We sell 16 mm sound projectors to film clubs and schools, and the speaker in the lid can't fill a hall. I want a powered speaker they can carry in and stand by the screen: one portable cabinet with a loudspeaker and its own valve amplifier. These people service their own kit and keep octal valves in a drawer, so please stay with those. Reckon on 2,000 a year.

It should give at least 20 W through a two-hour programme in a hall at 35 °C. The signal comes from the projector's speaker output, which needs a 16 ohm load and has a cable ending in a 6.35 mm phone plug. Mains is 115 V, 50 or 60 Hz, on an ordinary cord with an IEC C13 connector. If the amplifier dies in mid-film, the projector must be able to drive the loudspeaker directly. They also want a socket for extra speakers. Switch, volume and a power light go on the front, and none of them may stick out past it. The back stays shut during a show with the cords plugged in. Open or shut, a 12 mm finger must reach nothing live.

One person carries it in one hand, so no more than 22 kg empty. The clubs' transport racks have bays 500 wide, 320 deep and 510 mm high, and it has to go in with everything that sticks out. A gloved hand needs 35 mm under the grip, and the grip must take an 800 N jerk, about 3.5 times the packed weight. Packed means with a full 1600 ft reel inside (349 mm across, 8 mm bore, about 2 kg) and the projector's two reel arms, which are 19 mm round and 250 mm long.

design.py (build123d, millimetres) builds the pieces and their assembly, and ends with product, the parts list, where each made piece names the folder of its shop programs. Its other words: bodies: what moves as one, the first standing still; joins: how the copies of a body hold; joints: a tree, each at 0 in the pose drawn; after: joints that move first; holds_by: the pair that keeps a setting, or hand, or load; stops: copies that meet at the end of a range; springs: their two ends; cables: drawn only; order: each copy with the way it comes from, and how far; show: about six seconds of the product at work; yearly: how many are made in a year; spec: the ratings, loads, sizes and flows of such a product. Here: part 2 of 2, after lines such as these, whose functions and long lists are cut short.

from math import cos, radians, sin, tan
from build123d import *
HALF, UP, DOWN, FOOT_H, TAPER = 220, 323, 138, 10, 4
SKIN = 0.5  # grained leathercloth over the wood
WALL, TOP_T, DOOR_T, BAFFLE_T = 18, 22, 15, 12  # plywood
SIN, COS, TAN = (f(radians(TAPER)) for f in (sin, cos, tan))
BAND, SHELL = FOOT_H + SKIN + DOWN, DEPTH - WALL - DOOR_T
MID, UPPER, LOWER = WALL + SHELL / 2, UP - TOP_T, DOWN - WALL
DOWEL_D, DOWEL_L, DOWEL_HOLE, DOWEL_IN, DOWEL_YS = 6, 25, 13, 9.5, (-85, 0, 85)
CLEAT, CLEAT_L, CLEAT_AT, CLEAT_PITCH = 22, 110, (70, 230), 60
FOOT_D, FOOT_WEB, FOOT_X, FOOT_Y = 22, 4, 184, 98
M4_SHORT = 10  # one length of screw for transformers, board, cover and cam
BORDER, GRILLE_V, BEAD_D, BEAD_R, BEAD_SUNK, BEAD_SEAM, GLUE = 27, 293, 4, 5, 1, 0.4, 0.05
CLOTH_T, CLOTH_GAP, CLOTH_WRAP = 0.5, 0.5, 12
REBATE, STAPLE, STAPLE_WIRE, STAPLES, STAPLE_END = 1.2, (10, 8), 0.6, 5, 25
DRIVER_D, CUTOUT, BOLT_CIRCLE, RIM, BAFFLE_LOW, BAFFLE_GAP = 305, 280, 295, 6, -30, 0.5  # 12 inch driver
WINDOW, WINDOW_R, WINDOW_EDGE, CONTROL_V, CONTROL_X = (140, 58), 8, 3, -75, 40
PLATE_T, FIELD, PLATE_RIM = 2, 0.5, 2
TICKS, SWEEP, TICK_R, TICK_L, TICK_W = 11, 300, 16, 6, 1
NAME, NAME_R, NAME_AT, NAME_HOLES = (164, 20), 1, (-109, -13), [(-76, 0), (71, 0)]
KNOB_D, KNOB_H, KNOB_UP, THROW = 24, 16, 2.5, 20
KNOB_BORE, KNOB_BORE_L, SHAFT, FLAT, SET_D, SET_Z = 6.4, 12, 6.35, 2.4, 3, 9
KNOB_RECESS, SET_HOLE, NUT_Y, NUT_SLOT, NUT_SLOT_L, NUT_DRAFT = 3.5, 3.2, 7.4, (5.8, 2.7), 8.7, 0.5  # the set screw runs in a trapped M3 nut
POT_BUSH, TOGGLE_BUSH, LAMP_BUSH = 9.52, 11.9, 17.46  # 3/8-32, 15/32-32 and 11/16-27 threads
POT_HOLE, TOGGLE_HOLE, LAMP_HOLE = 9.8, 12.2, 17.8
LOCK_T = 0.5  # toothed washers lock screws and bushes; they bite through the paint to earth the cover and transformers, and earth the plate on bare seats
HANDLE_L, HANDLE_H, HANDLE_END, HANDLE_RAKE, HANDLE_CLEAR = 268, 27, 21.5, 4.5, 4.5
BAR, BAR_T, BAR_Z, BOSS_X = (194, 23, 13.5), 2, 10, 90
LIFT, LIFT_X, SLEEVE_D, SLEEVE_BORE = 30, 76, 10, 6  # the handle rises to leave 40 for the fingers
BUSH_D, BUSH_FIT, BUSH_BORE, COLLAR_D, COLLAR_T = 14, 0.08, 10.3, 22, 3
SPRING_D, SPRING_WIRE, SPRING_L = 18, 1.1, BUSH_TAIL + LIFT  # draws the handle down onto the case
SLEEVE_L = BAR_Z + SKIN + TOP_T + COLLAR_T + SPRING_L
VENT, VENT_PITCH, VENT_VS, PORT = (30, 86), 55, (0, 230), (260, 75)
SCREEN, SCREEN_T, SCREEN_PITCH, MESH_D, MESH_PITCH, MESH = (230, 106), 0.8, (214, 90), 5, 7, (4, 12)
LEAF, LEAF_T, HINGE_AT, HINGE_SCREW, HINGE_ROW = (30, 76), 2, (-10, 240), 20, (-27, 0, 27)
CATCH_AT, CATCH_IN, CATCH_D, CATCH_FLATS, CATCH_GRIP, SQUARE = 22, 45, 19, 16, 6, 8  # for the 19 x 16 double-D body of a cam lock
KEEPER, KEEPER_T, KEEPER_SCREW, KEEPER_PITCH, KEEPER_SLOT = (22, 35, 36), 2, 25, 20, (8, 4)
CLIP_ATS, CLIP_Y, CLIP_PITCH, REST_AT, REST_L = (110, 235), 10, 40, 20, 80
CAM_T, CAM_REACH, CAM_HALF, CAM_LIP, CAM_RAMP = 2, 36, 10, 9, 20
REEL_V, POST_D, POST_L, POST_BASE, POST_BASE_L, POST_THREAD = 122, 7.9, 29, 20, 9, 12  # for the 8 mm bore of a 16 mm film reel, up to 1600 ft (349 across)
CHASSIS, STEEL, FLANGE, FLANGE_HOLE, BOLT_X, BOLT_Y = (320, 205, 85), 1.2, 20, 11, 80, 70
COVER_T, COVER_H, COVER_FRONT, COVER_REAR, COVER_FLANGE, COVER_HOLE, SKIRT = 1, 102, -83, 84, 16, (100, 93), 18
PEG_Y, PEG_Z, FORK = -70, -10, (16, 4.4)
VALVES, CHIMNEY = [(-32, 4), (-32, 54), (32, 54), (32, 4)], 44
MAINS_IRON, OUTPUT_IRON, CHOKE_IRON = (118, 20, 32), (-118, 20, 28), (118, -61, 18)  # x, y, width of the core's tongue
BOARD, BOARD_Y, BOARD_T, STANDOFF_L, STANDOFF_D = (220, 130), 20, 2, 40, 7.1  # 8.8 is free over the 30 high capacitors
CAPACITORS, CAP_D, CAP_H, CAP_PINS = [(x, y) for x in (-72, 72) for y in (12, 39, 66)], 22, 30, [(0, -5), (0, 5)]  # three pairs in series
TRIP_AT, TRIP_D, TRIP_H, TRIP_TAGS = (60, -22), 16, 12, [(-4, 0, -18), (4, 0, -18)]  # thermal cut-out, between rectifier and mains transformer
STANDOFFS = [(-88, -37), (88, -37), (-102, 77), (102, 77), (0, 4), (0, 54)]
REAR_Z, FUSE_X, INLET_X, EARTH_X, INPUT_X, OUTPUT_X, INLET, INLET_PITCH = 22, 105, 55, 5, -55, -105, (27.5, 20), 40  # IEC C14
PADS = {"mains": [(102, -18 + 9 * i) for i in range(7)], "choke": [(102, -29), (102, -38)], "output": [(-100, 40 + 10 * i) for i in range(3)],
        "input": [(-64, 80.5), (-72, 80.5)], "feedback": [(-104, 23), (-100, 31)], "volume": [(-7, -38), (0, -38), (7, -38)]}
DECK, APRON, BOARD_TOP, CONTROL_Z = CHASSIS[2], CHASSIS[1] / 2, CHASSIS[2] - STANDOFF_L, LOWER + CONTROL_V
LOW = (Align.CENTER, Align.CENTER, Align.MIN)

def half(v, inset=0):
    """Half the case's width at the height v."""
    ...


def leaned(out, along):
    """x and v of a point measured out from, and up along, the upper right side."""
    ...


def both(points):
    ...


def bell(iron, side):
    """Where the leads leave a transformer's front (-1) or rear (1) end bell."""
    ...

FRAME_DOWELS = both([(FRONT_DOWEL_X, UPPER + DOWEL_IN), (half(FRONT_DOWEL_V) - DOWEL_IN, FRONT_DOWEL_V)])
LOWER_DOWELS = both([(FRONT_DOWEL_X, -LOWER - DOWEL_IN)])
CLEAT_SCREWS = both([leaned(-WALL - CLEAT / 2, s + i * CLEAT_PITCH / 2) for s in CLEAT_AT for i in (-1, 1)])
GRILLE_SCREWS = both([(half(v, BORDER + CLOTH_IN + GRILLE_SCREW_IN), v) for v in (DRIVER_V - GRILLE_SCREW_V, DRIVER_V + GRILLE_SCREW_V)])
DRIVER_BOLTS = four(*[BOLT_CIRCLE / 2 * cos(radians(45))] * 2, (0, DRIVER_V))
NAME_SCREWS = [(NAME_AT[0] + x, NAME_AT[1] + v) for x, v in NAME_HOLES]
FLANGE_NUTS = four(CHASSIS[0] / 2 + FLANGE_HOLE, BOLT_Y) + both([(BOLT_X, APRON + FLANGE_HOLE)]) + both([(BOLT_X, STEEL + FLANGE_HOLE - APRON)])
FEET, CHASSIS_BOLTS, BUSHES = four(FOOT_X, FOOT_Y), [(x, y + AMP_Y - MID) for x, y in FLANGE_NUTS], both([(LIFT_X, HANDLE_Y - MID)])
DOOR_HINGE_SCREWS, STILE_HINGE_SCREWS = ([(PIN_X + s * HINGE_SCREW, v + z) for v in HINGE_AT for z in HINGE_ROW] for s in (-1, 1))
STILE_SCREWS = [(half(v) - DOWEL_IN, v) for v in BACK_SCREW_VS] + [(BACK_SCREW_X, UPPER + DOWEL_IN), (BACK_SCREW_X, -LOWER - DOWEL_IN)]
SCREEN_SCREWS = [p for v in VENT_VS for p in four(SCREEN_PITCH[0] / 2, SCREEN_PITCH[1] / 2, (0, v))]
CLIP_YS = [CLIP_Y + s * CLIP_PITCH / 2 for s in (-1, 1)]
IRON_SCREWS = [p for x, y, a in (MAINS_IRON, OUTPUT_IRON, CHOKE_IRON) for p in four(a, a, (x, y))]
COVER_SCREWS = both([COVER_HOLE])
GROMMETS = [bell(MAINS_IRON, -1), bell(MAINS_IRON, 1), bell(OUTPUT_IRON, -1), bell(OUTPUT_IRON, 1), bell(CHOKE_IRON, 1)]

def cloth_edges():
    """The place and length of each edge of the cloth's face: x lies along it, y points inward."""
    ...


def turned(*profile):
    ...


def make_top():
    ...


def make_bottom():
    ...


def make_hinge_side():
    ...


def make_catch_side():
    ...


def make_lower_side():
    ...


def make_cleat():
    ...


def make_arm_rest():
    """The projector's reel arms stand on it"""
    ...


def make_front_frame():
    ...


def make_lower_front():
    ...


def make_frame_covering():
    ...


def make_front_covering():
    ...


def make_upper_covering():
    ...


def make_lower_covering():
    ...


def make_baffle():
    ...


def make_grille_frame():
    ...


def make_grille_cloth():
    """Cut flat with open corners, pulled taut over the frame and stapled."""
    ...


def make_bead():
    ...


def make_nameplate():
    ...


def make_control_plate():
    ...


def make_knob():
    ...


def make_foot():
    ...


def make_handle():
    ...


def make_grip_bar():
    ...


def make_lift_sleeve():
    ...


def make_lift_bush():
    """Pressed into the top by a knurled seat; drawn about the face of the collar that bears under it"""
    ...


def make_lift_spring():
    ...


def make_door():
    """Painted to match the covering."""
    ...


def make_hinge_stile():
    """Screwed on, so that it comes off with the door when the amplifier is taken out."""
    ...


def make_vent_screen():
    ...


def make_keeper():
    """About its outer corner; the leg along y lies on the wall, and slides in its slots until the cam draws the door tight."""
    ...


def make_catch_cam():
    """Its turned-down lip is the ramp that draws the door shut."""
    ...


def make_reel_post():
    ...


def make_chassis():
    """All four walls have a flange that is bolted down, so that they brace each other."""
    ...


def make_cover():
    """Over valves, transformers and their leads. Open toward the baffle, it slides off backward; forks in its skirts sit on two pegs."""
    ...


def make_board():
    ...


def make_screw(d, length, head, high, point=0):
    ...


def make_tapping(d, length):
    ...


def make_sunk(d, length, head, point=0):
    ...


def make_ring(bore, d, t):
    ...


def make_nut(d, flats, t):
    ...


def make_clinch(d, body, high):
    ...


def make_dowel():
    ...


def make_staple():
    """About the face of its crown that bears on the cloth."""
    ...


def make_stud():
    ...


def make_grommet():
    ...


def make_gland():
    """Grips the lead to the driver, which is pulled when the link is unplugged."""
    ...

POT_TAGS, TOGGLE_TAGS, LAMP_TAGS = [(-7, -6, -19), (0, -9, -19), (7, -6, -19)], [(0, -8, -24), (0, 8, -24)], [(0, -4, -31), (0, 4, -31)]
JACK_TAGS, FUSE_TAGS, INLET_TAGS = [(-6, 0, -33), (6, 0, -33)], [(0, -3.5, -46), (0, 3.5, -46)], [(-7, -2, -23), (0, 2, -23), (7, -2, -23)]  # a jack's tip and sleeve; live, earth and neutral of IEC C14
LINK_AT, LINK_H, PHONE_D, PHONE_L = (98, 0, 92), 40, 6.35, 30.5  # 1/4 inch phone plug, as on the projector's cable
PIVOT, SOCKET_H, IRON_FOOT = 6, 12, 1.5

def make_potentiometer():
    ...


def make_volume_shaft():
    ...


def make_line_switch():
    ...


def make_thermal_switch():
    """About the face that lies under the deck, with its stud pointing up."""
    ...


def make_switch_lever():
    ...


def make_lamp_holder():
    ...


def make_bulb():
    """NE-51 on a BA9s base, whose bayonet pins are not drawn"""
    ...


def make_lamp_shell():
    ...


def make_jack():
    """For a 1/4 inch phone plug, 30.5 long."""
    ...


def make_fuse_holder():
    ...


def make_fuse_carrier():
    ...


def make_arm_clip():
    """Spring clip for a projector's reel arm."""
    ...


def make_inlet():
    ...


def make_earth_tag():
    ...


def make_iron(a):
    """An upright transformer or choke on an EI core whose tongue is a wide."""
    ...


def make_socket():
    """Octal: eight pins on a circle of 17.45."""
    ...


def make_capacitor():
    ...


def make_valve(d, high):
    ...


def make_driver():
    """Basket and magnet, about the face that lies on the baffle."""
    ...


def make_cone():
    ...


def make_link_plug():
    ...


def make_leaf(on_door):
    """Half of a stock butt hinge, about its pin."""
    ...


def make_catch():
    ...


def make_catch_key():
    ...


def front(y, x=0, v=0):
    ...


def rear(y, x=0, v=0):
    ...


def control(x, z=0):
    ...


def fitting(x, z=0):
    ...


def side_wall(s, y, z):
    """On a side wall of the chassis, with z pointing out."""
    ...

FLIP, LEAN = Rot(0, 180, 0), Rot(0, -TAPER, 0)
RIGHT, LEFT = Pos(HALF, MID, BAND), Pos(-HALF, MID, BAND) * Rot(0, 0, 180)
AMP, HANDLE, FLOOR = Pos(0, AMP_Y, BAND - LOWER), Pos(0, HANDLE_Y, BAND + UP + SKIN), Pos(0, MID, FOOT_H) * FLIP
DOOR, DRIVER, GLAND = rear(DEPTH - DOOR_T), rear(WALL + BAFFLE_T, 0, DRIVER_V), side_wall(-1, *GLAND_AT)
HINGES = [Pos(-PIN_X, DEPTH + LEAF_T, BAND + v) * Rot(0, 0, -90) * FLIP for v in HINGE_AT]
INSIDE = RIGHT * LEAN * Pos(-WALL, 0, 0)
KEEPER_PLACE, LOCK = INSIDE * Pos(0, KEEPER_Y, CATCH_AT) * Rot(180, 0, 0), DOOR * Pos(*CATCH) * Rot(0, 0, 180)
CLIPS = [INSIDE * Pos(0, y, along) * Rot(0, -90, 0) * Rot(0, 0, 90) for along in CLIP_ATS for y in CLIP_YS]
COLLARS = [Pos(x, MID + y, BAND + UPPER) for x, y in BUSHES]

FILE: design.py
POINTER, SEAT = Rot(0, 0, SWEEP / 2), PLATE_T - FIELD

if __name__ == "__main__":
    dowel, m4_short, m4_washer, m4_lock = make_dowel(), make_screw(4, M4_SHORT, 8, 3.1), make_ring(4.3, 9, 0.8), make_ring(4.3, 8, LOCK_T)

    small_lock, large_lock = make_ring(POT_HOLE, 13, LOCK_T), make_ring(TOGGLE_HOLE, 15.5, LOCK_T)
    m4_nut, m4_clinch, small_nut, large_nut = make_nut(4, 7, 3.2), make_clinch(4, 7.9, 2), make_nut(POT_BUSH, 12.7, 2.4), make_nut(TOGGLE_BUSH, 15.9, 2.4)
    short_tapping, hinge_screw, staple, lower_side, cleat, foot = make_tapping(3.5, 9.5), make_sunk(3.5, 12, 7, 1.2), make_staple(), make_lower_side(), make_cleat(), make_foot()
    screen, socket, jack, sleeve, tetrode = make_vent_screen(), make_socket(), make_jack(), make_lift_sleeve(), make_valve(38, 94)
    on_board = [AMP * Pos(x, y, BOARD_TOP) for x, y in VALVES]
    lifts = [HANDLE * Pos(x, 0, BAR_Z) for x in (-LIFT_X, LIFT_X)]
    assembly = Compound(children=[
        Pos(0, MID, BAND - LOWER) * FLIP * make_bottom(),  # Bottom-1
        *[place * lower_side for place in (LEFT, RIGHT)],  # Lower side
        RIGHT * make_catch_side(),  # Catch side-1
        LEFT * make_hinge_side(),  # Hinge side-1
        Pos(0, MID, BAND + UPPER) * make_top(),  # Top-1
        *[Pos(x, MID + y, BAND + v) * dowel for v in (-LOWER, 0, UPPER) for x, y in both([(half(v) - DOWEL_IN, y) for y in DOWEL_YS])],  # Dowel
        *[front(WALL, *p) * dowel for p in FRAME_DOWELS + LOWER_DOWELS],  # Dowel
        *[Pos(s * x, WALL + BAFFLE_T + CLEAT / 2, BAND + v) * Rot(0, -s * TAPER, 0) * cleat for s in (-1, 1) for x, v in (leaned(-WALL - CLEAT / 2, a) for a in CLEAT_AT)],  # Cleat
        front(WALL + BAFFLE_T) * make_baffle(),  # Baffle-1
        *[front(WALL, *p) * make_sunk(3.5, 30, 7, 1.2) for p in CLEAT_SCREWS],  # Baffle screw
        front(WALL) * make_front_frame(),  # Front frame-1
        front(WALL) * make_lower_front(),  # Lower front-1
        Pos(0, MID, BAND) * make_upper_covering(),  # Upper covering-1
        Pos(0, MID, BAND) * FLIP * make_lower_covering(),  # Lower covering-1
        front(WALL) * make_frame_covering(),  # Frame covering-1
        front(WALL) * make_front_covering(),  # Front covering-1
        front(WALL) * make_grille_frame(),  # Grille frame-1
        front(WALL) * make_grille_cloth(),  # Grille cloth-1
        *[front(WALL) * place * Pos((long - 2 * STAPLE_END) * (k / (STAPLES - 1) - 0.5), CLOTH_WRAP / 2, REBATE - CLOTH_T) * staple for place, long in cloth_edges() for k in range(STAPLES)],  # Staple
        *[rear(WALL + BAFFLE_T, *p) * make_tapping(3.5, 22) for p in GRILLE_SCREWS],  # Grille screw
        front(BEAD_SUNK - SKIN) * make_bead(),  # Bead-1
        front(-SKIN, *NAME_AT) * make_nameplate(),  # Nameplate-1
        *[front(-SKIN - SEAT, *p) * make_tapping(2.2, 9.5) for p in NAME_SCREWS],  # Nameplate screw
        *[FLOOR * Pos(*p) * foot for p in FEET],  # Foot
        *[FLOOR * Pos(*p, FOOT_WEB) * m4_washer for p in FEET],  # Foot washer
        *[FLOOR * Pos(*p, FOOT_WEB + 0.8) * make_tapping(4.2, 16) for p in FEET],  # Foot screw
        HANDLE * make_handle(),  # Handle-1
        HANDLE * Pos(0, 0, BAR_Z) * make_grip_bar(),  # Grip bar-1
        *[HANDLE * Pos(x, 0, BAR_Z) * FLIP * short_tapping for x in (-BOSS_X, BOSS_X)],  # Handle screw
        *[place * Pos(0, 0, BAR_T) * make_clinch(5, 8.7, 2) for place in lifts],  # Grip nut
        *[place * FLIP * sleeve for place in lifts],  # Lift sleeve
        *[place * make_lift_bush() for place in COLLARS],  # Lift bush
        *[place * Pos(0, 0, -COLLAR_T - SPRING_L) * make_lift_spring() for place in COLLARS],  # Lift spring
        *[place * FLIP * Pos(0, 0, SLEEVE_L) * make_ring(5.3, 20, 1.5) for place in lifts],  # Lift washer
        *[place * FLIP * Pos(0, 0, SLEEVE_L + 1.5) * make_ring(5.3, 10, 0.6) for place in lifts],  # Lift lock washer
        *[place * FLIP * Pos(0, 0, SLEEVE_L + 1.5 + 0.6) * make_screw(5, 90, 8.5, 5) for place in lifts],  # Lift screw
        DRIVER * make_driver(),  # Driver-1
        DRIVER * make_cone(),  # Driver cone-1
        DRIVER * Pos(LINK_AT) * make_link_plug(),  # Link plug-1
        *[front(WALL, *p) * make_sunk(4, 25, 9) for p in DRIVER_BOLTS],  # Driver screw
        *[rear(WALL + BAFFLE_T + RIM, *p) * m4_washer for p in DRIVER_BOLTS],  # Driver washer
        *[rear(WALL + BAFFLE_T + RIM + 0.8, *p) * make_nut(4, 7, 5) for p in DRIVER_BOLTS],  # Driver nut
        AMP * make_chassis(),  # Chassis-1
        *[AMP * Pos(*p, DECK - STEEL) * FLIP * m4_clinch for p in IRON_SCREWS + COVER_SCREWS],  # Deck nut
        *[AMP * Pos(*p, STEEL) * m4_clinch for p in FLANGE_NUTS],  # Flange nut
        *[FLOOR * Pos(*p) * m4_washer for p in CHASSIS_BOLTS],  # Chassis washer
        *[FLOOR * Pos(*p, 0.8) * m4_lock for p in CHASSIS_BOLTS],  # Chassis lock washer
        *[FLOOR * Pos(*p, 0.8 + LOCK_T) * make_screw(4, 25, 8, 3.1) for p in CHASSIS_BOLTS],  # Chassis screw
        *[AMP * Pos(*p, DECK) * make_grommet() for p in GROMMETS],  # Grommet
        GLAND * make_gland(),  # Gland-1
        GLAND * Pos(0, 0, -STEEL) * FLIP * make_nut(12, 18, 6),  # Gland nut-1
        AMP * Pos(*MAINS_IRON[:2], DECK) * make_iron(MAINS_IRON[2]),  # Mains transformer-1

        AMP * Pos(*OUTPUT_IRON[:2], DECK) * make_iron(OUTPUT_IRON[2]),  # Output transformer-1
        AMP * Pos(*CHOKE_IRON[:2], DECK) * make_iron(CHOKE_IRON[2]),  # Choke-1
        *[AMP * Pos(*p, DECK + IRON_FOOT) * m4_lock for p in IRON_SCREWS],  # Transformer washer
        *[AMP * Pos(*p, DECK + IRON_FOOT + LOCK_T) * m4_short for p in IRON_SCREWS],  # Transformer screw
        *[AMP * Pos(*p, BOARD_TOP) * make_ring(4, STANDOFF_D, STANDOFF_L) for p in STANDOFFS],  # Stand-off
        AMP * Pos(0, 0, BOARD_TOP - BOARD_T) * make_board(),  # Board-1
        *[AMP * Pos(*p, BOARD_TOP - BOARD_T) * FLIP * m4_lock for p in STANDOFFS],  # Board washer
        *[AMP * Pos(*p, BOARD_TOP - BOARD_T - LOCK_T) * FLIP * m4_short for p in STANDOFFS],  # Board screw
        *[place * socket for place in on_board],  # Valve socket
        *[AMP * Pos(*p, BOARD_TOP) * make_capacitor() for p in CAPACITORS],  # Capacitor
        AMP * Pos(*TRIP_AT, DECK - STEEL) * make_thermal_switch(),  # Thermal switch-1
        AMP * Pos(*TRIP_AT, DECK) * m4_lock,  # Thermal switch washer-1
        AMP * Pos(*TRIP_AT, DECK + LOCK_T) * m4_nut,  # Thermal switch nut-1
        on_board[0] * Pos(0, 0, SOCKET_H) * make_valve(30, 70),  # Input valve-1
        *[place * Pos(0, 0, SOCKET_H) * tetrode for place in on_board[1:3]],  # Output valve
        on_board[3] * Pos(0, 0, SOCKET_H) * make_valve(33, 73),  # Rectifier valve-1

        *[side_wall(s, PEG_Y, DECK + PEG_Z) * Pos(0, 0, -STEEL) * make_stud() for s in (-1, 1)],  # Cover peg
        AMP * Pos(0, 0, DECK) * make_cover(),  # Cover-1
        *[AMP * Pos(*p, DECK + COVER_T) * m4_lock for p in COVER_SCREWS],  # Cover washer
        *[AMP * Pos(*p, DECK + COVER_T + LOCK_T) * m4_short for p in COVER_SCREWS],  # Cover screw
        control(0) * make_control_plate(),  # Control plate-1
        control(0) * make_potentiometer(),  # Potentiometer-1
        control(0) * POINTER * make_volume_shaft(),  # Volume shaft-1
        *[control(0, z) * small_lock for z in (-STEEL - LOCK_T, SEAT)],  # Toothed washer
        control(0, SEAT + LOCK_T) * small_nut,  # Potentiometer nut-1
        control(0, KNOB_UP) * POINTER * make_knob(),  # Knob-1
        control(0, KNOB_UP) * POINTER * Pos(0, -NUT_Y, SET_Z) * Rot(-90, 0, 90) * make_nut(SET_D, 5.5, 2.4),  # Knob nut-1
        control(0, KNOB_UP) * POINTER * Pos(0, -FLAT - 8, SET_Z) * Rot(90, 0, 0) * turned((0, -8), (SET_D / 2, -8), (SET_D / 2, 0), (0, 0)),  # Set screw-1
        control(CONTROL_X) * make_line_switch(),  # Line switch-1
        control(CONTROL_X, PIVOT) * Rot(-THROW, 0, 0) * make_switch_lever(),  # Switch lever-1
        control(CONTROL_X, -STEEL) * FLIP * large_lock,  # Switch washer-1
        control(CONTROL_X, SEAT) * Rot(0, 0, 10) * large_nut,  # Switch nut-1
        control(-CONTROL_X) * make_lamp_holder(),  # Lamp holder-1
        control(-CONTROL_X, -STEEL) * FLIP * make_ring(LAMP_HOLE, 22, LOCK_T),  # Lamp washer-1
        control(-CONTROL_X, -STEEL - LOCK_T) * FLIP * make_nut(LAMP_BUSH, 22, 2.4),  # Lamp nut-1
        control(-CONTROL_X) * make_bulb(),  # Glow lamp-1
        control(-CONTROL_X) * make_lamp_shell(),  # Lamp shell-1
        fitting(FUSE_X) * make_fuse_holder(),  # Fuse holder-1
        fitting(FUSE_X, -STEEL) * FLIP * large_lock,  # Fuse holder washer-1
        fitting(FUSE_X, -STEEL - LOCK_T) * FLIP * large_nut,  # Fuse holder nut-1
        fitting(FUSE_X, -32) * Cylinder(3.175, 32, align=LOW),  # Fuse-1
        fitting(FUSE_X) * make_fuse_carrier(),  # Fuse carrier-1
        fitting(INLET_X) * make_inlet(),  # Mains inlet-1
        *[fitting(INLET_X + s * INLET_PITCH / 2, -STEEL) * FLIP * make_clinch(3, 6.3, 1.5) for s in (-1, 1)],  # Inlet nut
        *[fitting(INLET_X + s * INLET_PITCH / 2, 3) * make_screw(3, 8, 5.6, 2.4) for s in (-1, 1)],  # Inlet screw
        fitting(EARTH_X) * FLIP * make_stud(),  # Earth stud-1
        fitting(EARTH_X, -STEEL) * FLIP * m4_lock,  # Earth washer-1
        fitting(EARTH_X, -STEEL - LOCK_T) * FLIP * make_earth_tag(),  # Earth tag-1
        fitting(EARTH_X, -STEEL - LOCK_T - 0.8) * FLIP * m4_nut,  # Earth nut-1
        *[fitting(x) * jack for x in (INPUT_X, OUTPUT_X)],  # Jack
        *[fitting(x) * small_lock for x in (INPUT_X, OUTPUT_X)],  # Jack washer
        *[fitting(x, LOCK_T) * small_nut for x in (INPUT_X, OUTPUT_X)],  # Jack nut
        DOOR * make_door(),  # Door-1
        *[DOOR * Pos(0, v, -SCREEN_T) * screen for v in VENT_VS],  # Vent screen
        *[DOOR * Pos(*p, -SCREEN_T) * FLIP * short_tapping for p in SCREEN_SCREWS],  # Screen screw
        DOOR * Pos(0, REEL_V) * FLIP * make_reel_post(),  # Reel post-1
        DOOR * Pos(0, REEL_V, DOOR_T) * make_sunk(5, 60, 11.2),  # Post screw-1
        DOOR * Pos(0, REEL_V, -POST_L) * FLIP * turned((2.5, 0), (5, 0), (5, 6.5), (10, 6.5), (10, 11.5), (2.5, 11.5)),  # Reel nut-1
        DOOR * make_hinge_stile(),  # Hinge stile-1
        *[DOOR * Pos(*p, DOOR_T) * make_sunk(3.5, 35, 7, 1.2) for p in STILE_SCREWS],  # Stile screw
        *[place * make_leaf(False) for place in HINGES],  # Case leaf
        *[place * make_leaf(True) for place in HINGES],  # Door leaf
        *[DOOR * Pos(*p, DOOR_T + LEAF_T) * hinge_screw for p in STILE_HINGE_SCREWS],  # Case leaf screw
        *[DOOR * Pos(*p, DOOR_T + LEAF_T) * hinge_screw for p in DOOR_HINGE_SCREWS],  # Door leaf screw
        LOCK * make_catch(),  # Catch-1
        LOCK * FLIP * make_ring(CATCH_D + 0.2, 32, 1),  # Catch washer-1
        LOCK * FLIP * Pos(0, 0, 1) * make_nut(CATCH_D, 22, 4),  # Catch nut-1
        LOCK * make_catch_key(),  # Catch key-1
        LOCK * Pos(0, 0, -CATCH_GRIP) * make_catch_cam(),  # Catch cam-1
        LOCK * Pos(0, 0, -CATCH_GRIP - CAM_T) * FLIP * make_ring(4.3, 12, 1),  # Cam washer-1
        LOCK * Pos(0, 0, -CATCH_GRIP - CAM_T - 1) * FLIP * m4_lock,  # Cam lock washer-1
        LOCK * Pos(0, 0, -CATCH_GRIP - CAM_T - 1 - LOCK_T) * FLIP * m4_short,  # Cam screw-1
        KEEPER_PLACE * make_keeper(),  # Keeper-1
        *[KEEPER_PLACE * Pos(-KEEPER_T, KEEPER_SCREW, s * KEEPER_PITCH / 2) * Rot(0, -90, 0) * make_tapping(3.5, 13) for s in (-1, 1)],  # Keeper screw
        *[place * make_arm_clip() for place in CLIPS],  # Arm clip
        *[place * Pos(0, 0, 0.8) * make_tapping(3.5, 13) for place in CLIPS],  # Clip screw
        INSIDE * Pos(-CLEAT / 2, CLIP_Y, REST_AT) * make_arm_rest(),  # Arm rest-1
        *[INSIDE * Pos(-CLEAT, y, REST_AT) * Rot(0, -90, 0) * make_tapping(3.5, 32) for y in CLIP_YS],  # Rest screw
    ])


def made(folder, material, finish, **more):
    return {"folder": folder, "material": material, "finish": finish, **more}


def unit(name, finish, material, grams, *threads):
    """threads: male, diameter, pitch, and from and to along z."""
    return {"bought": name, "finish": finish, "material": material, "grams": grams,
            "threads": [{"male": male, "d": d, "pitch": pitch, "from": [0, 0, a], "to": [0, 0, b]} for male, d, pitch, a, b in threads]}


def each(name, last, first=1):
    return [f"{name}-{i}" for i in range(first, last + 1)]


def put(copies, way, travel=40):
    return {"put": [copies] if isinstance(copies, str) else copies, "from": way, "travel": travel}


def on(place, point):
    """A point of a placed part, measured from the chassis."""
    return tuple((AMP.inverse() * place * Pos(point)).position)


def wire(colour, *points):
    run = [(AMP * Pos(p)).position for p in points]
    ways = [(run[min(i + 1, len(run) - 1)] - run[max(i - 1, 0)]).normalized() for i in range(len(run))]
    return {"d": 1.8, "finish": f"{colour} plastic", "through": [["case", list(p), list(way)] for p, way in zip(run, ways)]}


def lead(iron, side, i):
    """The start of a transformer's lead i: from its end bell down through the grommet."""
    x, y = bell(iron, side)
    x, y = x + 3 * cos(radians(51 * i)), y + 3 * sin(radians(51 * i))
    return (x, y, DECK + 0.45 * iron[2]), (x, y, DECK), (x, y, DECK - 8)


def pad(group, i, side=1):
    """The end of a wire on a pad of the board, from above or below."""
    z = BOARD_TOP if side > 0 else BOARD_TOP - BOARD_T
    return (*PADS[group][i], z + side * 6), (*PADS[group][i], z)


def tag(place, tip):
    """The end of a wire on a solder tag."""
    return on(place, (tip[0], tip[1], tip[2] - 6)), on(place, tip)


live, earth, neutral = (tag(fitting(INLET_X), t) for t in INLET_TAGS)
fuse, switch, lamp = ([tag(place, t) for t in tags] for place, tags in ((fitting(FUSE_X), FUSE_TAGS), (control(CONTROL_X), TOGGLE_TAGS), (control(-CONTROL_X), LAMP_TAGS)))
signal, output = ([tag(fitting(x), t) for t in JACK_TAGS] for x in (INPUT_X, OUTPUT_X))
trip = [tag(AMP * Pos(*TRIP_AT, DECK - STEEL), t) for t in TRIP_TAGS]
link = [[on(DRIVER * Pos(LINK_AT), (0, y, LINK_H + z)) for z in (15, 0)] for y in (-1, 1)]
CABLES = [
    wire("brown", *live[::-1], (85, 48, 16), *fuse[0]),
    wire("brown", *fuse[1][::-1], (95, 0, 24), (64, -50, 34), (64, -50, 54), *trip[1]),
    wire("brown", *trip[0][::-1], (52, -52, 50), *switch[0]),
    wire("black", *lead(MAINS_IRON, 1, 0), (124, 45, 40), (122, -45, 34), (70, -62, 50), *switch[1]),
    wire("blue", *lead(MAINS_IRON, 1, 3), (118, 45, 38), (85, 42, 30), *neutral),
    wire("black", *switch[1][::-1], (0, -60, 58), *lamp[1]),
    wire("blue", *neutral[::-1], (20, 0, 22), (-30, -52, 30), *lamp[0]),
    wire("green", *earth[::-1], (25, 76, 31), (EARTH_X, 92, REAR_Z + 9), on(fitting(EARTH_X), (0, 9, -STEEL - LOCK_T - 0.8))),
    *[wire(colour, *lead(MAINS_IRON, -1, i), *pad("mains", i)) for i, colour in enumerate(["yellow", "yellow", "red", "orange", "red", "green", "green"])],
    *[wire("black", *lead(CHOKE_IRON, 1, 2 + 3 * i), *pad("choke", i)) for i in range(2)],
    # Blue swings with the secondary's green: it goes to the second output valve, so that the feedback is negative
    *[wire(colour, *lead(OUTPUT_IRON, 1, 2 * i), *pad("output", i)) for i, colour in enumerate(["brown", "blue", "red"])],
    *[wire(colour, *lead(OUTPUT_IRON, -1, 3 * i), (-118 - 4 * i, 10, 34), *output[i]) for i, colour in enumerate(["green", "black"])],
    # The sleeves of both jacks lie on the chassis, and take the black leads
    wire("black", *signal[1][::-1], *pad("input", 0, -1)),
    wire("white", *signal[0][::-1], (-66, 57, 28), *pad("input", 1, -1)),
    *[wire(colour, *tag(control(0), POT_TAGS[i])[::-1], (7 * i - 7, -55, 52), *pad("volume", i)) for i, colour in enumerate(["black", "white", "grey"])],
    *[wire(colour, *output[i][::-1], *pad("feedback", i, -1)) for i, colour in enumerate(["green", "black"])],
    *[wire(colour, *output[i][::-1], (-125, 64 + 4 * i, 34), *[on(GLAND, (0, 2 * i - 1, z)) for z in (-18, -8, 22)], (-188, 81 + 2 * i, 62), (-178, 81 + 2 * i, 190), (-125, 84, 250 + 3 * i), *link[i])
      for i, colour in enumerate(["green", "black"])],
]

DARK, LIGHT, BLACK, PLATED = "#4a4a4c leather", "#9a9488 leather", "black paint", "zinc steel"
ABOVE, BELOW, AHEAD, BEHIND, TO_LEFT, TO_RIGHT = [0, 0, 1], [0, 0, -1], [0, -1, 0], [0, 1, 0], [-1, 0, 0], [1, 0, 0]
POT, TOGGLE, TURN = "potentiometer 10k log, 300 degrees", "toggle switch 125 V 3 A", "quarter-turn catch with wing key and detent"
SPEAKER, HINGE, INCH_32 = "loudspeaker 305 mm 16 ohm 25 W with 6.35 mm jack", "butt hinge 76 x 60 x 2", 25.4 / 32
STANDARD = {"Baffle screw": "WOOD 3.5x30", "Grille screw": "TAPPING 3.5x22", "Foot washer": "ISO7089 M4", "Foot screw": "TAPPING 4.2x16",
            "Handle screw": "TAPPING 3.5x9.5", "Grip nut": "CLINCH M5", "Lift screw": "ISO4762 M5x90", "Driver screw": "ISO10642 M4x25",
            "Driver washer": "ISO7089 M4", "Driver nut": "ISO10511 M4", "Deck nut": "CLINCH M4", "Flange nut": "CLINCH M4", "Chassis washer": "ISO7089 M4",
            "Chassis screw": "ISO7045 M4x25", "Stand-off": f"STANDOFF M4x{STANDOFF_L}",
            "Set screw": "ISO4026 M3x8", "Knob nut": "ISO4032 M3", "Inlet nut": "CLINCH M3", "Inlet screw": "ISO7045 M3x8", "Earth stud": "STUD M4x10",
            "Earth nut": "ISO4032 M4", "Thermal switch nut": "ISO4032 M4", "Screen screw": "TAPPING 3.5x9.5", "Post screw": "ISO10642 M5x60",
            "Reel nut": "DIN466 M5", "Case leaf screw": "WOOD 3.5x12", "Stile screw": "WOOD 3.5x35", "Door leaf screw": "WOOD 3.5x12", "Keeper screw": "TAPPING 3.5x13",
            "Clip screw": "TAPPING 3.5x13", "Rest screw": "TAPPING 3.5x32", "Cover peg": "STUD M4x10", "Gland": "GLAND M12", "Gland nut": "ISO4035 M12x1.5",
            **{name: f"ISO7045 M4x{M4_SHORT}" for name in ("Transformer screw", "Board screw", "Cover screw", "Cam screw")}}
TOOTHED = {("DIN 6798 M4", 0.12): ["Earth washer", "Thermal switch washer", "Transformer washer", "Cover washer", "Board washer", "Chassis lock washer", "Cam lock washer"],
           ("DIN 6798 M5", 0.24): ["Lift lock washer"], ("3/8 inch", 0.2): ["Toothed washer", "Jack washer"],
           ("15/32 inch", 0.25): ["Switch washer", "Fuse holder washer"], ("11/16 inch", 0.45): ["Lamp washer"]}
SMALL_NUT = unit("panel nut 3/8-32", "nickel", "brass", 1.4, (False, POT_BUSH, INCH_32, 0, 2.4))
LARGE_NUT = unit("panel nut 15/32-32", "nickel", "brass", 2, (False, TOGGLE_BUSH, INCH_32, 0, 2.4))
WALLS = [("Bottom-1", "Lower side-1"), ("Bottom-1", "Lower side-2"), ("Lower side-1", "Hinge side-1"), ("Lower side-2", "Catch side-1"), ("Hinge side-1", "Top-1"), ("Catch side-1", "Top-1")]
DOWELLED = [pair for pair in WALLS for _ in DOWEL_YS] + [("Front frame-1", c) for c in ("Top-1", "Hinge side-1", "Top-1", "Catch side-1")] + 2 * [("Lower front-1", "Bottom-1")]
PLUGGED = ["Input valve-1", "Output valve-1", "Output valve-2", "Rectifier valve-1"]

product = {
    "name": "Powered projector speaker",
    "yearly": 2000,
    "pieces": {
        **{name: made(name.lower().replace(" ", "_"), "plywood", "plywood") for name in ("Bottom", "Lower side", "Lower front", "Catch side", "Hinge side", "Top", "Front frame")},
        "Upper covering": made("upper_covering", "fabric", DARK), "Frame covering": made("frame_covering", "fabric", DARK),
        "Lower covering": made("lower_covering", "fabric", LIGHT), "Front covering": made("front_covering", "fabric", LIGHT),
        "Door": made("door", "plywood", "#4a4a4c paint"), "Hinge stile": made("hinge_stile", "plywood", "#4a4a4c paint"),
        "Cleat": made("cleat", "beech", "beech"), "Arm rest": made("arm_rest", "beech", "beech"),
        "Baffle": made("baffle", "plywood", BLACK), "Grille frame": made("grille_frame", "plywood", BLACK),
        "Grille cloth": made("grille_cloth", "fabric", "#cdbcb6 fabric"), "Bead": made("bead", "brass C260", "brass"),
        # The rims of both plates, and the ticks, are bare metal in the black; so are the potentiometer's seats on control plate and chassis, masked 15 across
        "Nameplate": made("nameplate", "aluminium 5052-H32", BLACK),
        "Control plate": made("control_plate", "aluminium 5052-H32", BLACK),
        "Knob": made("knob", "bakelite", "black plastic"),
        "Foot": made("foot", "rubber", "black rubber"), "Handle": made("handle", "ABS", "#4a4a4c plastic"),
        "Grip bar": made("grip_bar", "mild steel S235", "nickel"), "Lift sleeve": made("lift_sleeve", "mild steel S235", PLATED),
        "Lift bush": made("lift_bush", "acetal (POM)", "black plastic"), "Lift spring": made("lift_spring", "spring steel", "blackened steel"),
        "Chassis": made("chassis", "steel DC01", BLACK), "Cover": made("cover", "steel DC01", "grey paint"), "Board": made("board", "FR4", "green plastic"),
        "Vent screen": made("vent_screen", "steel DC01", "grey paint"), "Keeper": made("keeper", "steel DC01", PLATED), "Catch cam": made("catch_cam", "steel DC01", PLATED),
        "Reel post": made("reel_post", "free-cutting steel 11SMnPb30", PLATED, threads=[{"male": False, "d": 5, "pitch": 0.8, "from": [0, 0, 0], "to": [0, 0, POST_THREAD]}]),
        **{name: {"bought": size} for name, size in STANDARD.items()},
        "Nameplate screw": {"bought": "TAPPING 2.2x9.5", "finish": "blackened steel"},
        "Dowel": unit("fluted dowel 6 x 25", "beech", "beech", 0.5), "Staple": unit("staple 10 x 8", PLATED, "steel", 0.07),
        "Lift washer": unit("mudguard washer 5.3 x 20 x 1.5", PLATED, "steel", 3.5), "Cam washer": unit("large washer 4.3 x 12 x 1", PLATED, "steel", 1),
        "Driver": unit(SPEAKER, "grey paint", "steel", 2000), "Driver cone": unit(SPEAKER, "black card", "card", 30),
        "Link plug": unit("phone plug 6.35 mm, two poles", "nickel", "brass", 18), "Grommet": unit("grommet for a 14 mm hole", "black rubber", "rubber", 1),
        "Mains transformer": unit("mains transformer 115 V 100 W to 320-0-320 V, 5 V and 6.3 V, with thermal fuse", BLACK, "steel", 2600),

        "Output transformer": unit("output transformer 6600 to 16 ohm 25 W, blue and green leads in phase", BLACK, "steel", 1600), "Choke": unit("choke 2 H 200 mA", BLACK, "steel", 450),
        "Valve socket": unit("octal socket for a circuit board", "brown plastic", "bakelite", 12),
        "Capacitor": unit("electrolytic capacitor 100 uF 350 V 105 C, 22 x 30", "black plastic", "aluminium", 16),
        # Its trip temperature comes from the two-hour test
        "Thermal switch": unit("thermal cut-out 125 V 10 A with M4 stud", "black plastic", "bakelite", 8, (True, 4, 0.7, 0, 6)),
        "Input valve": unit("vacuum tube 6SL7GT", "clear", "glass", 30), "Output valve": unit("vacuum tube 6L6GC", "clear", "glass", 60),
        "Rectifier valve": unit("vacuum tube 5AR4", "clear", "glass", 45),
        "Potentiometer": unit(POT, PLATED, "steel", 18, (True, POT_BUSH, INCH_32, -STEEL - LOCK_T, 5.3)), "Volume shaft": unit(POT, "aluminium", "aluminium", 2),
        "Line switch": unit(TOGGLE, "nickel", "bakelite", 18, (True, TOGGLE_BUSH, INCH_32, -STEEL - LOCK_T, 7.5)), "Switch lever": unit(TOGGLE, "chrome", "brass", 3),
        # The teeth of lock washers are not drawn
        **{name: unit(f"toothed lock washer {size}", PLATED, "steel", grams) for (size, grams), names in TOOTHED.items() for name in names},
        "Potentiometer nut": SMALL_NUT, "Jack nut": SMALL_NUT, "Switch nut": LARGE_NUT, "Fuse holder nut": LARGE_NUT,
        "Lamp holder": unit("pilot lamp holder BA9s with 220k resistor", "nickel", "bakelite", 12, (True, LAMP_BUSH, 0.94, -10, 0), (True, 15, 1, 3.5, 7)),
        "Lamp nut": unit("panel nut 11/16-27", "nickel", "brass", 4, (False, LAMP_BUSH, 0.94, 0, 2.4)),
        "Glow lamp": unit("neon bulb NE-51 BA9s 115 V 0.04 W", "clear", "glass", 2), "Lamp shell": unit("opal lens cap for a pilot lamp", "white plastic", "PC", 2, (False, 15, 1, 3.5, 7)),
        "Fuse holder": unit("panel fuse holder", "black plastic", "bakelite", 9, (True, TOGGLE_BUSH, INCH_32, -10, 0), (False, 9, 1, -5, 3)),
        "Fuse": unit("glass fuse 3 A 6.35 x 32", "clear", "glass", 2), "Fuse carrier": unit("screw cap of a fuse holder", "black plastic", "bakelite", 2, (True, 9, 1, -4, 3)),
        "Arm clip": unit("spring tool clip 19 mm", PLATED, "spring steel", 4.5),
        "Mains inlet": unit("mains inlet IEC C14", "black plastic", "PA6-GF30 V0", 10), "Earth tag": unit("earth ring terminal M4", "brass", "brass", 0.6),
        "Jack": unit("jack socket 6.35 mm", "nickel", "brass", 10, (True, POT_BUSH, INCH_32, -STEEL, 6)),
        "Case leaf": unit(HINGE, "nickel", "steel", 56), "Door leaf": unit(HINGE, "nickel", "steel", 39),
        "Catch": unit(TURN, "chrome", "zinc", 30, (True, CATCH_D, 1, 0.5 - CATCH_GRIP, DOOR_T)),
        "Catch key": unit(TURN, "chrome", "zinc", 30, (False, 4, 0.7, -CATCH_GRIP - CAM_T, 10 - CATCH_GRIP - CAM_T)),
        "Catch washer": unit("large washer 19.2 x 32 x 1", PLATED, "steel", 4), "Catch nut": unit("panel nut M19 x 1", PLATED, "steel", 5, (False, CATCH_D, 1, 0, 4)),
    },

    "bodies": {
        "case": ["Bottom-1"],
        "knob": ["Knob-1", "Volume shaft-1", "Knob nut-1", "Set screw-1"], "lever": ["Switch lever-1"], "cone": ["Driver cone-1"],
        "handle": ["Handle-1", "Grip bar-1", *[c for name in ("Handle screw", "Grip nut", "Lift sleeve", "Lift washer", "Lift lock washer", "Lift screw") for c in each(name, 2)]],
        "door": ["Door-1", *each("Vent screen", 2), *each("Screen screw", 8), "Reel post-1", "Post screw-1", "Reel nut-1",
                 *each("Door leaf", 2), *each("Door leaf screw", 6), "Catch-1", "Catch washer-1", "Catch nut-1"],
        "catch": ["Catch key-1", "Catch cam-1", "Cam washer-1", "Cam lock washer-1", "Cam screw-1"],
    },
    "joins": [
        *[[a, b, "glue"] for a, b in WALLS],
        *[[f"Dowel-{i}", c, "glue"] for i, pair in enumerate(DOWELLED, 1) for c in pair],
        *[[a, b, "glue"] for a, b in zip(each("Cleat", 4), 2 * ["Hinge side-1"] + 2 * ["Catch side-1"])],
        *[["Front frame-1", c, "glue"] for c in ("Top-1", "Catch side-1", "Hinge side-1", "Baffle-1", "Lower front-1", "Frame covering-1")],
        *[["Lower front-1", c, "glue"] for c in ("Bottom-1", "Lower side-1", "Lower side-2", "Baffle-1", "Front covering-1")],
        *[["Upper covering-1", c, "glue"] for c in ("Top-1", "Catch side-1", "Hinge side-1")],
        *[["Lower covering-1", c, "glue"] for c in ("Bottom-1", "Lower side-1", "Lower side-2")],
        *[["Bead-1", c, "glue"] for c in ("Frame covering-1", "Lower front-1")],  # in its seat all round
        *[[c, "Top-1", "press"] for c in each("Lift bush", 2)],
        ["Grille cloth-1", "Grille frame-1", "glue"],
        # Clinched parts are drawn at the size of their holes; the sheet flows into their knurls and grooves
        *[[c, "Grip bar-1", "press"] for c in each("Grip nut", 2)],
        *[[c, "Chassis-1", "press"] for c in each("Deck nut", 14) + each("Flange nut", 8) + each("Inlet nut", 2) + each("Stand-off", 6) + each("Cover peg", 2) + ["Earth stud-1"]],
        *[[c, "Chassis-1", "snap"] for c in each("Grommet", 5)],
        *[[c, "Board-1", "solder"] for c in each("Valve socket", 4) + each("Capacitor", 6)],
        # Valves and link are gripped by sprung contacts, and pull out by hand
        *[[a, b, "press"] for a, b in zip(PLUGGED, each("Valve socket", 4))], ["Link plug-1", "Driver-1", "press"],
    ],
    "joints": [
        {"name": "volume", "type": "hinge", "on": "case", "moves": "knob", "at": list(control(0).position), "axis": BEHIND, "range": [0, SWEEP], "holds_by": ["Potentiometer-1", "Volume shaft-1"]},
        {"name": "line switch", "type": "hinge", "on": "case", "moves": "lever", "at": list(control(CONTROL_X, PIVOT).position), "axis": [1, 0, 0], "range": [0, 2 * THROW], "holds_by": ["Line switch-1", "Switch lever-1"]},
        # The voice coil drives the cone, and its spider and surround bring it back
        {"name": "cone", "type": "slide", "on": "case", "moves": "cone", "at": list(DRIVER.position), "axis": AHEAD, "range": [-2, 2], "holds_by": "load"},
        {"name": "handle", "type": "slide", "on": "case", "moves": "handle", "at": list(HANDLE.position), "axis": ABOVE, "range": [0, LIFT]},
        {"name": "door", "type": "hinge", "on": "case", "moves": "door", "at": list(HINGES[0].position), "axis": ABOVE, "range": [0, 180], "after": {"catch": 90}},
        {"name": "catch", "type": "hinge", "on": "door", "moves": "catch", "at": list(LOCK.position), "axis": AHEAD, "range": [0, 90], "holds_by": ["Catch-1", "Catch key-1"]},
    ],
    "stops": [{"joint": "handle", "at": 0, "between": ["Handle-1", "Upper covering-1"]}, {"joint": "handle", "at": LIFT, "between": ["Lift washer-1", "Lift bush-1"]},
              {"joint": "door", "at": 0, "between": ["Door-1", "Catch side-1"]}, {"joint": "door", "at": 180, "between": ["Door leaf-1", "Case leaf-1"]}],
    "springs": [{"copy": f"Lift spring-{i}", "from": ["handle", list((place * Pos(0, 0, -COLLAR_T - SPRING_L)).position)], "to": ["case", list((place * Pos(0, 0, -COLLAR_T)).position)]}
                for i, place in enumerate(COLLARS, 1)],
    "cables": CABLES,  # the two stock cords that plug in behind are left off
    "order": [
        {"put": ["Bottom-1"]}, put(each("Dowel", 6), ABOVE), put(each("Lower side", 2), ABOVE), put(each("Dowel", 12, 7), ABOVE),
        put(["Catch side-1", "Hinge side-1"], ABOVE), put(each("Dowel", 18, 13), ABOVE), put("Top-1", ABOVE),
        put(each("Cleat", 4), AHEAD, 60), put("Baffle-1", AHEAD), put(each("Baffle screw", 8), AHEAD),
        put(each("Dowel", 24, 19), AHEAD), put("Lower front-1", AHEAD), put("Front frame-1", AHEAD),
        put("Upper covering-1", ABOVE, 330), put("Lower covering-1", BELOW, 150), put("Frame covering-1", AHEAD), put("Front covering-1", AHEAD),
        put(each("Driver screw", 4), AHEAD, 50), put(["Driver-1", "Driver cone-1"], BEHIND, 240), put(each("Driver washer", 4), BEHIND, 230), put(each("Driver nut", 4), BEHIND, 230),
        {"group": "handle", "steps": [{"put": ["Grip bar-1"]}, put(each("Grip nut", 2), ABOVE), put("Handle-1", ABOVE), put(each("Handle screw", 2), BELOW)]},
        put(each("Lift bush", 2), BELOW), put(each("Lift sleeve", 2), ABOVE, 90), put("@handle", ABOVE), put(each("Lift spring", 2), BELOW, 55),
        put(each("Lift washer", 2), BELOW), put(each("Lift lock washer", 2), BELOW), put(each("Lift screw", 2), BELOW, 95),
        {"group": "grille", "steps": [{"put": ["Grille frame-1"]}, put("Grille cloth-1", AHEAD), put(each("Staple", 4 * STAPLES), BEHIND)]},
        put("@grille", AHEAD), put(each("Grille screw", 4), BEHIND, 250), put("Bead-1", AHEAD),
        put("Nameplate-1", AHEAD), put(each("Nameplate screw", 2), AHEAD),
        put(each("Foot", 4), BELOW), put(each("Foot washer", 4), BELOW), put(each("Foot screw", 4), BELOW),
        put("Keeper-1", BEHIND), put(each("Arm clip", 4), BEHIND, 160), {"put": ["Arm rest-1"], "path": [[-30 * COS, 0, -30 * SIN], [0, 170, 0]]},
        {"put": each("Keeper screw", 2) + each("Clip screw", 4) + each("Rest screw", 2), "path": [[-45 * COS, 0, -45 * SIN], [0, 170, 0]]},
        {"group": "amplifier", "steps": [
            {"put": ["Chassis-1"]}, {"put": each("Deck nut", 14), "path": [[0, 0, -30], [0, 3, 0], [0, 0, -60]]}, put(each("Inlet nut", 2), AHEAD, 20),
            put(each("Flange nut", 6), ABOVE, 90), {"put": each("Flange nut", 8, 7), "path": [[0, 0, 10], [0, 20, 0], [0, 0, -20]]},
            put("Cover peg-1", TO_RIGHT, 20), put("Cover peg-2", TO_LEFT, 20),
            put(each("Stand-off", 6), ABOVE), put("Earth stud-1", BEHIND), put(each("Grommet", 5), ABOVE), put("Gland-1", TO_LEFT), put("Gland nut-1", TO_RIGHT, 20),
            put(["Mains transformer-1", "Output transformer-1", "Choke-1"], ABOVE), put(each("Transformer washer", 12), ABOVE, 110), put(each("Transformer screw", 12), ABOVE, 110),
            put("Earth washer-1", AHEAD, 20), put("Earth tag-1", AHEAD, 20), put("Earth nut-1", AHEAD, 20),
            put("Thermal switch-1", BELOW), put("Thermal switch washer-1", ABOVE), put("Thermal switch nut-1", ABOVE),
            {"group": "volume", "steps": [{"put": ["Potentiometer-1", "Volume shaft-1"]}, put("Toothed washer-1", AHEAD)]},
            put("Control plate-1", AHEAD), put("@volume", BEHIND), put("Toothed washer-2", AHEAD), put("Potentiometer nut-1", AHEAD),
            {"group": "switch", "steps": [{"put": ["Line switch-1", "Switch lever-1"]}, put("Switch washer-1", AHEAD)]},
            put("@switch", BEHIND), put("Switch nut-1", AHEAD),
            put("Lamp holder-1", AHEAD), put("Lamp washer-1", BEHIND), put("Lamp nut-1", BEHIND), put("Glow lamp-1", AHEAD), put("Lamp shell-1", AHEAD),
            {"group": "knob", "steps": [{"put": ["Knob-1"]}, put("Knob nut-1", BEHIND, 15)]},
            put("@knob", AHEAD), put("Set screw-1", [sin(radians(SWEEP / 2)), 0, -cos(radians(SWEEP / 2))], 15),
            {"group": "board", "steps": [{"put": ["Board-1"]}, put(each("Valve socket", 4), ABOVE), put(each("Capacitor", 6), ABOVE)]},
            put("@board", BELOW, 70), put(each("Board washer", 6), BELOW, 60), put(each("Board screw", 6), BELOW, 60),
            put("Fuse holder-1", BEHIND, 60), put("Fuse holder washer-1", AHEAD, 55), put("Fuse holder nut-1", AHEAD, 55), put("Fuse-1", BEHIND), put("Fuse carrier-1", BEHIND),
            put("Mains inlet-1", BEHIND), put(each("Inlet screw", 2), BEHIND),
            put(each("Jack", 2), AHEAD, 20), put(each("Jack washer", 2), BEHIND), put(each("Jack nut", 2), BEHIND)]},
        put("@amplifier", BEHIND, 270), put(each("Chassis washer", 8), BELOW), put(each("Chassis lock washer", 8), BELOW), put(each("Chassis screw", 8), BELOW), put("Link plug-1", BEHIND, 170),
        # Valves and cover go in, and come out, through the open back
        *[{"put": pair, "path": [[0, 0, 46], [0, 170, 0]]} for pair in (PLUGGED[::3], PLUGGED[1:3])],
        put("Cover-1", BEHIND, 230), put(each("Cover washer", 2), ABOVE), put(each("Cover screw", 2), ABOVE),
        {"group": "door", "steps": [
            {"put": ["Door-1"]}, put(each("Vent screen", 2), AHEAD), put(each("Screen screw", 8), AHEAD),
            put("Post screw-1", BEHIND, 70), put("Reel post-1", AHEAD, 60), put("Reel nut-1", AHEAD),
            put(["Catch-1", "Catch key-1"], BEHIND), put("Catch washer-1", AHEAD), put("Catch nut-1", AHEAD),
            put("Catch cam-1", AHEAD), put("Cam washer-1", AHEAD), put("Cam lock washer-1", AHEAD), put("Cam screw-1", AHEAD)]},
        {"put": ["@door"], "path": [[-25, 0, 0], [0, 70, 0]]}, put("Hinge stile-1", BEHIND), put(each("Stile screw", 4), BEHIND),
        put(["Case leaf-1", "Door leaf-1"], BEHIND), put(["Case leaf-2", "Door leaf-2"], BEHIND), put(each("Case leaf screw", 6) + each("Door leaf screw", 6), BEHIND),
    ],
    "show": [
        {"move": {"line switch": 2 * THROW}, "seconds": 0.4}, {"move": {"line switch": 0}, "seconds": 0.4}, {"light": True, "seconds": 0.5},
        {"move": {"volume": 210}, "seconds": 1.2}, {"move": {"catch": 90}, "seconds": 0.4}, {"move": {"door": 110}, "seconds": 1},
        *[{"move": {"cone": stroke}, "seconds": 0.15} for stroke in (2, -2, 2, 0)],
        {"move": {"door": 0}, "seconds": 0.8}, {"move": {"catch": 0}, "seconds": 0.3}, {"move": {"handle": LIFT}, "seconds": 0.6},
    ],
    "spec": {"size": [2 * (HALF + SKIN), None, BAND + UP + SKIN + HANDLE_H], "grams": 20000, "volts": 115, "watts": 100,
             "hot": {"Output valve-1": 180, "Output valve-2": 180, "Rectifier valve-1": 150},
             "loads": [{"on": "Grip bar-1", "newtons": 800, "way": ABOVE}, {"on": "Mains inlet-1", "newtons": 250, "way": AHEAD}]},
}
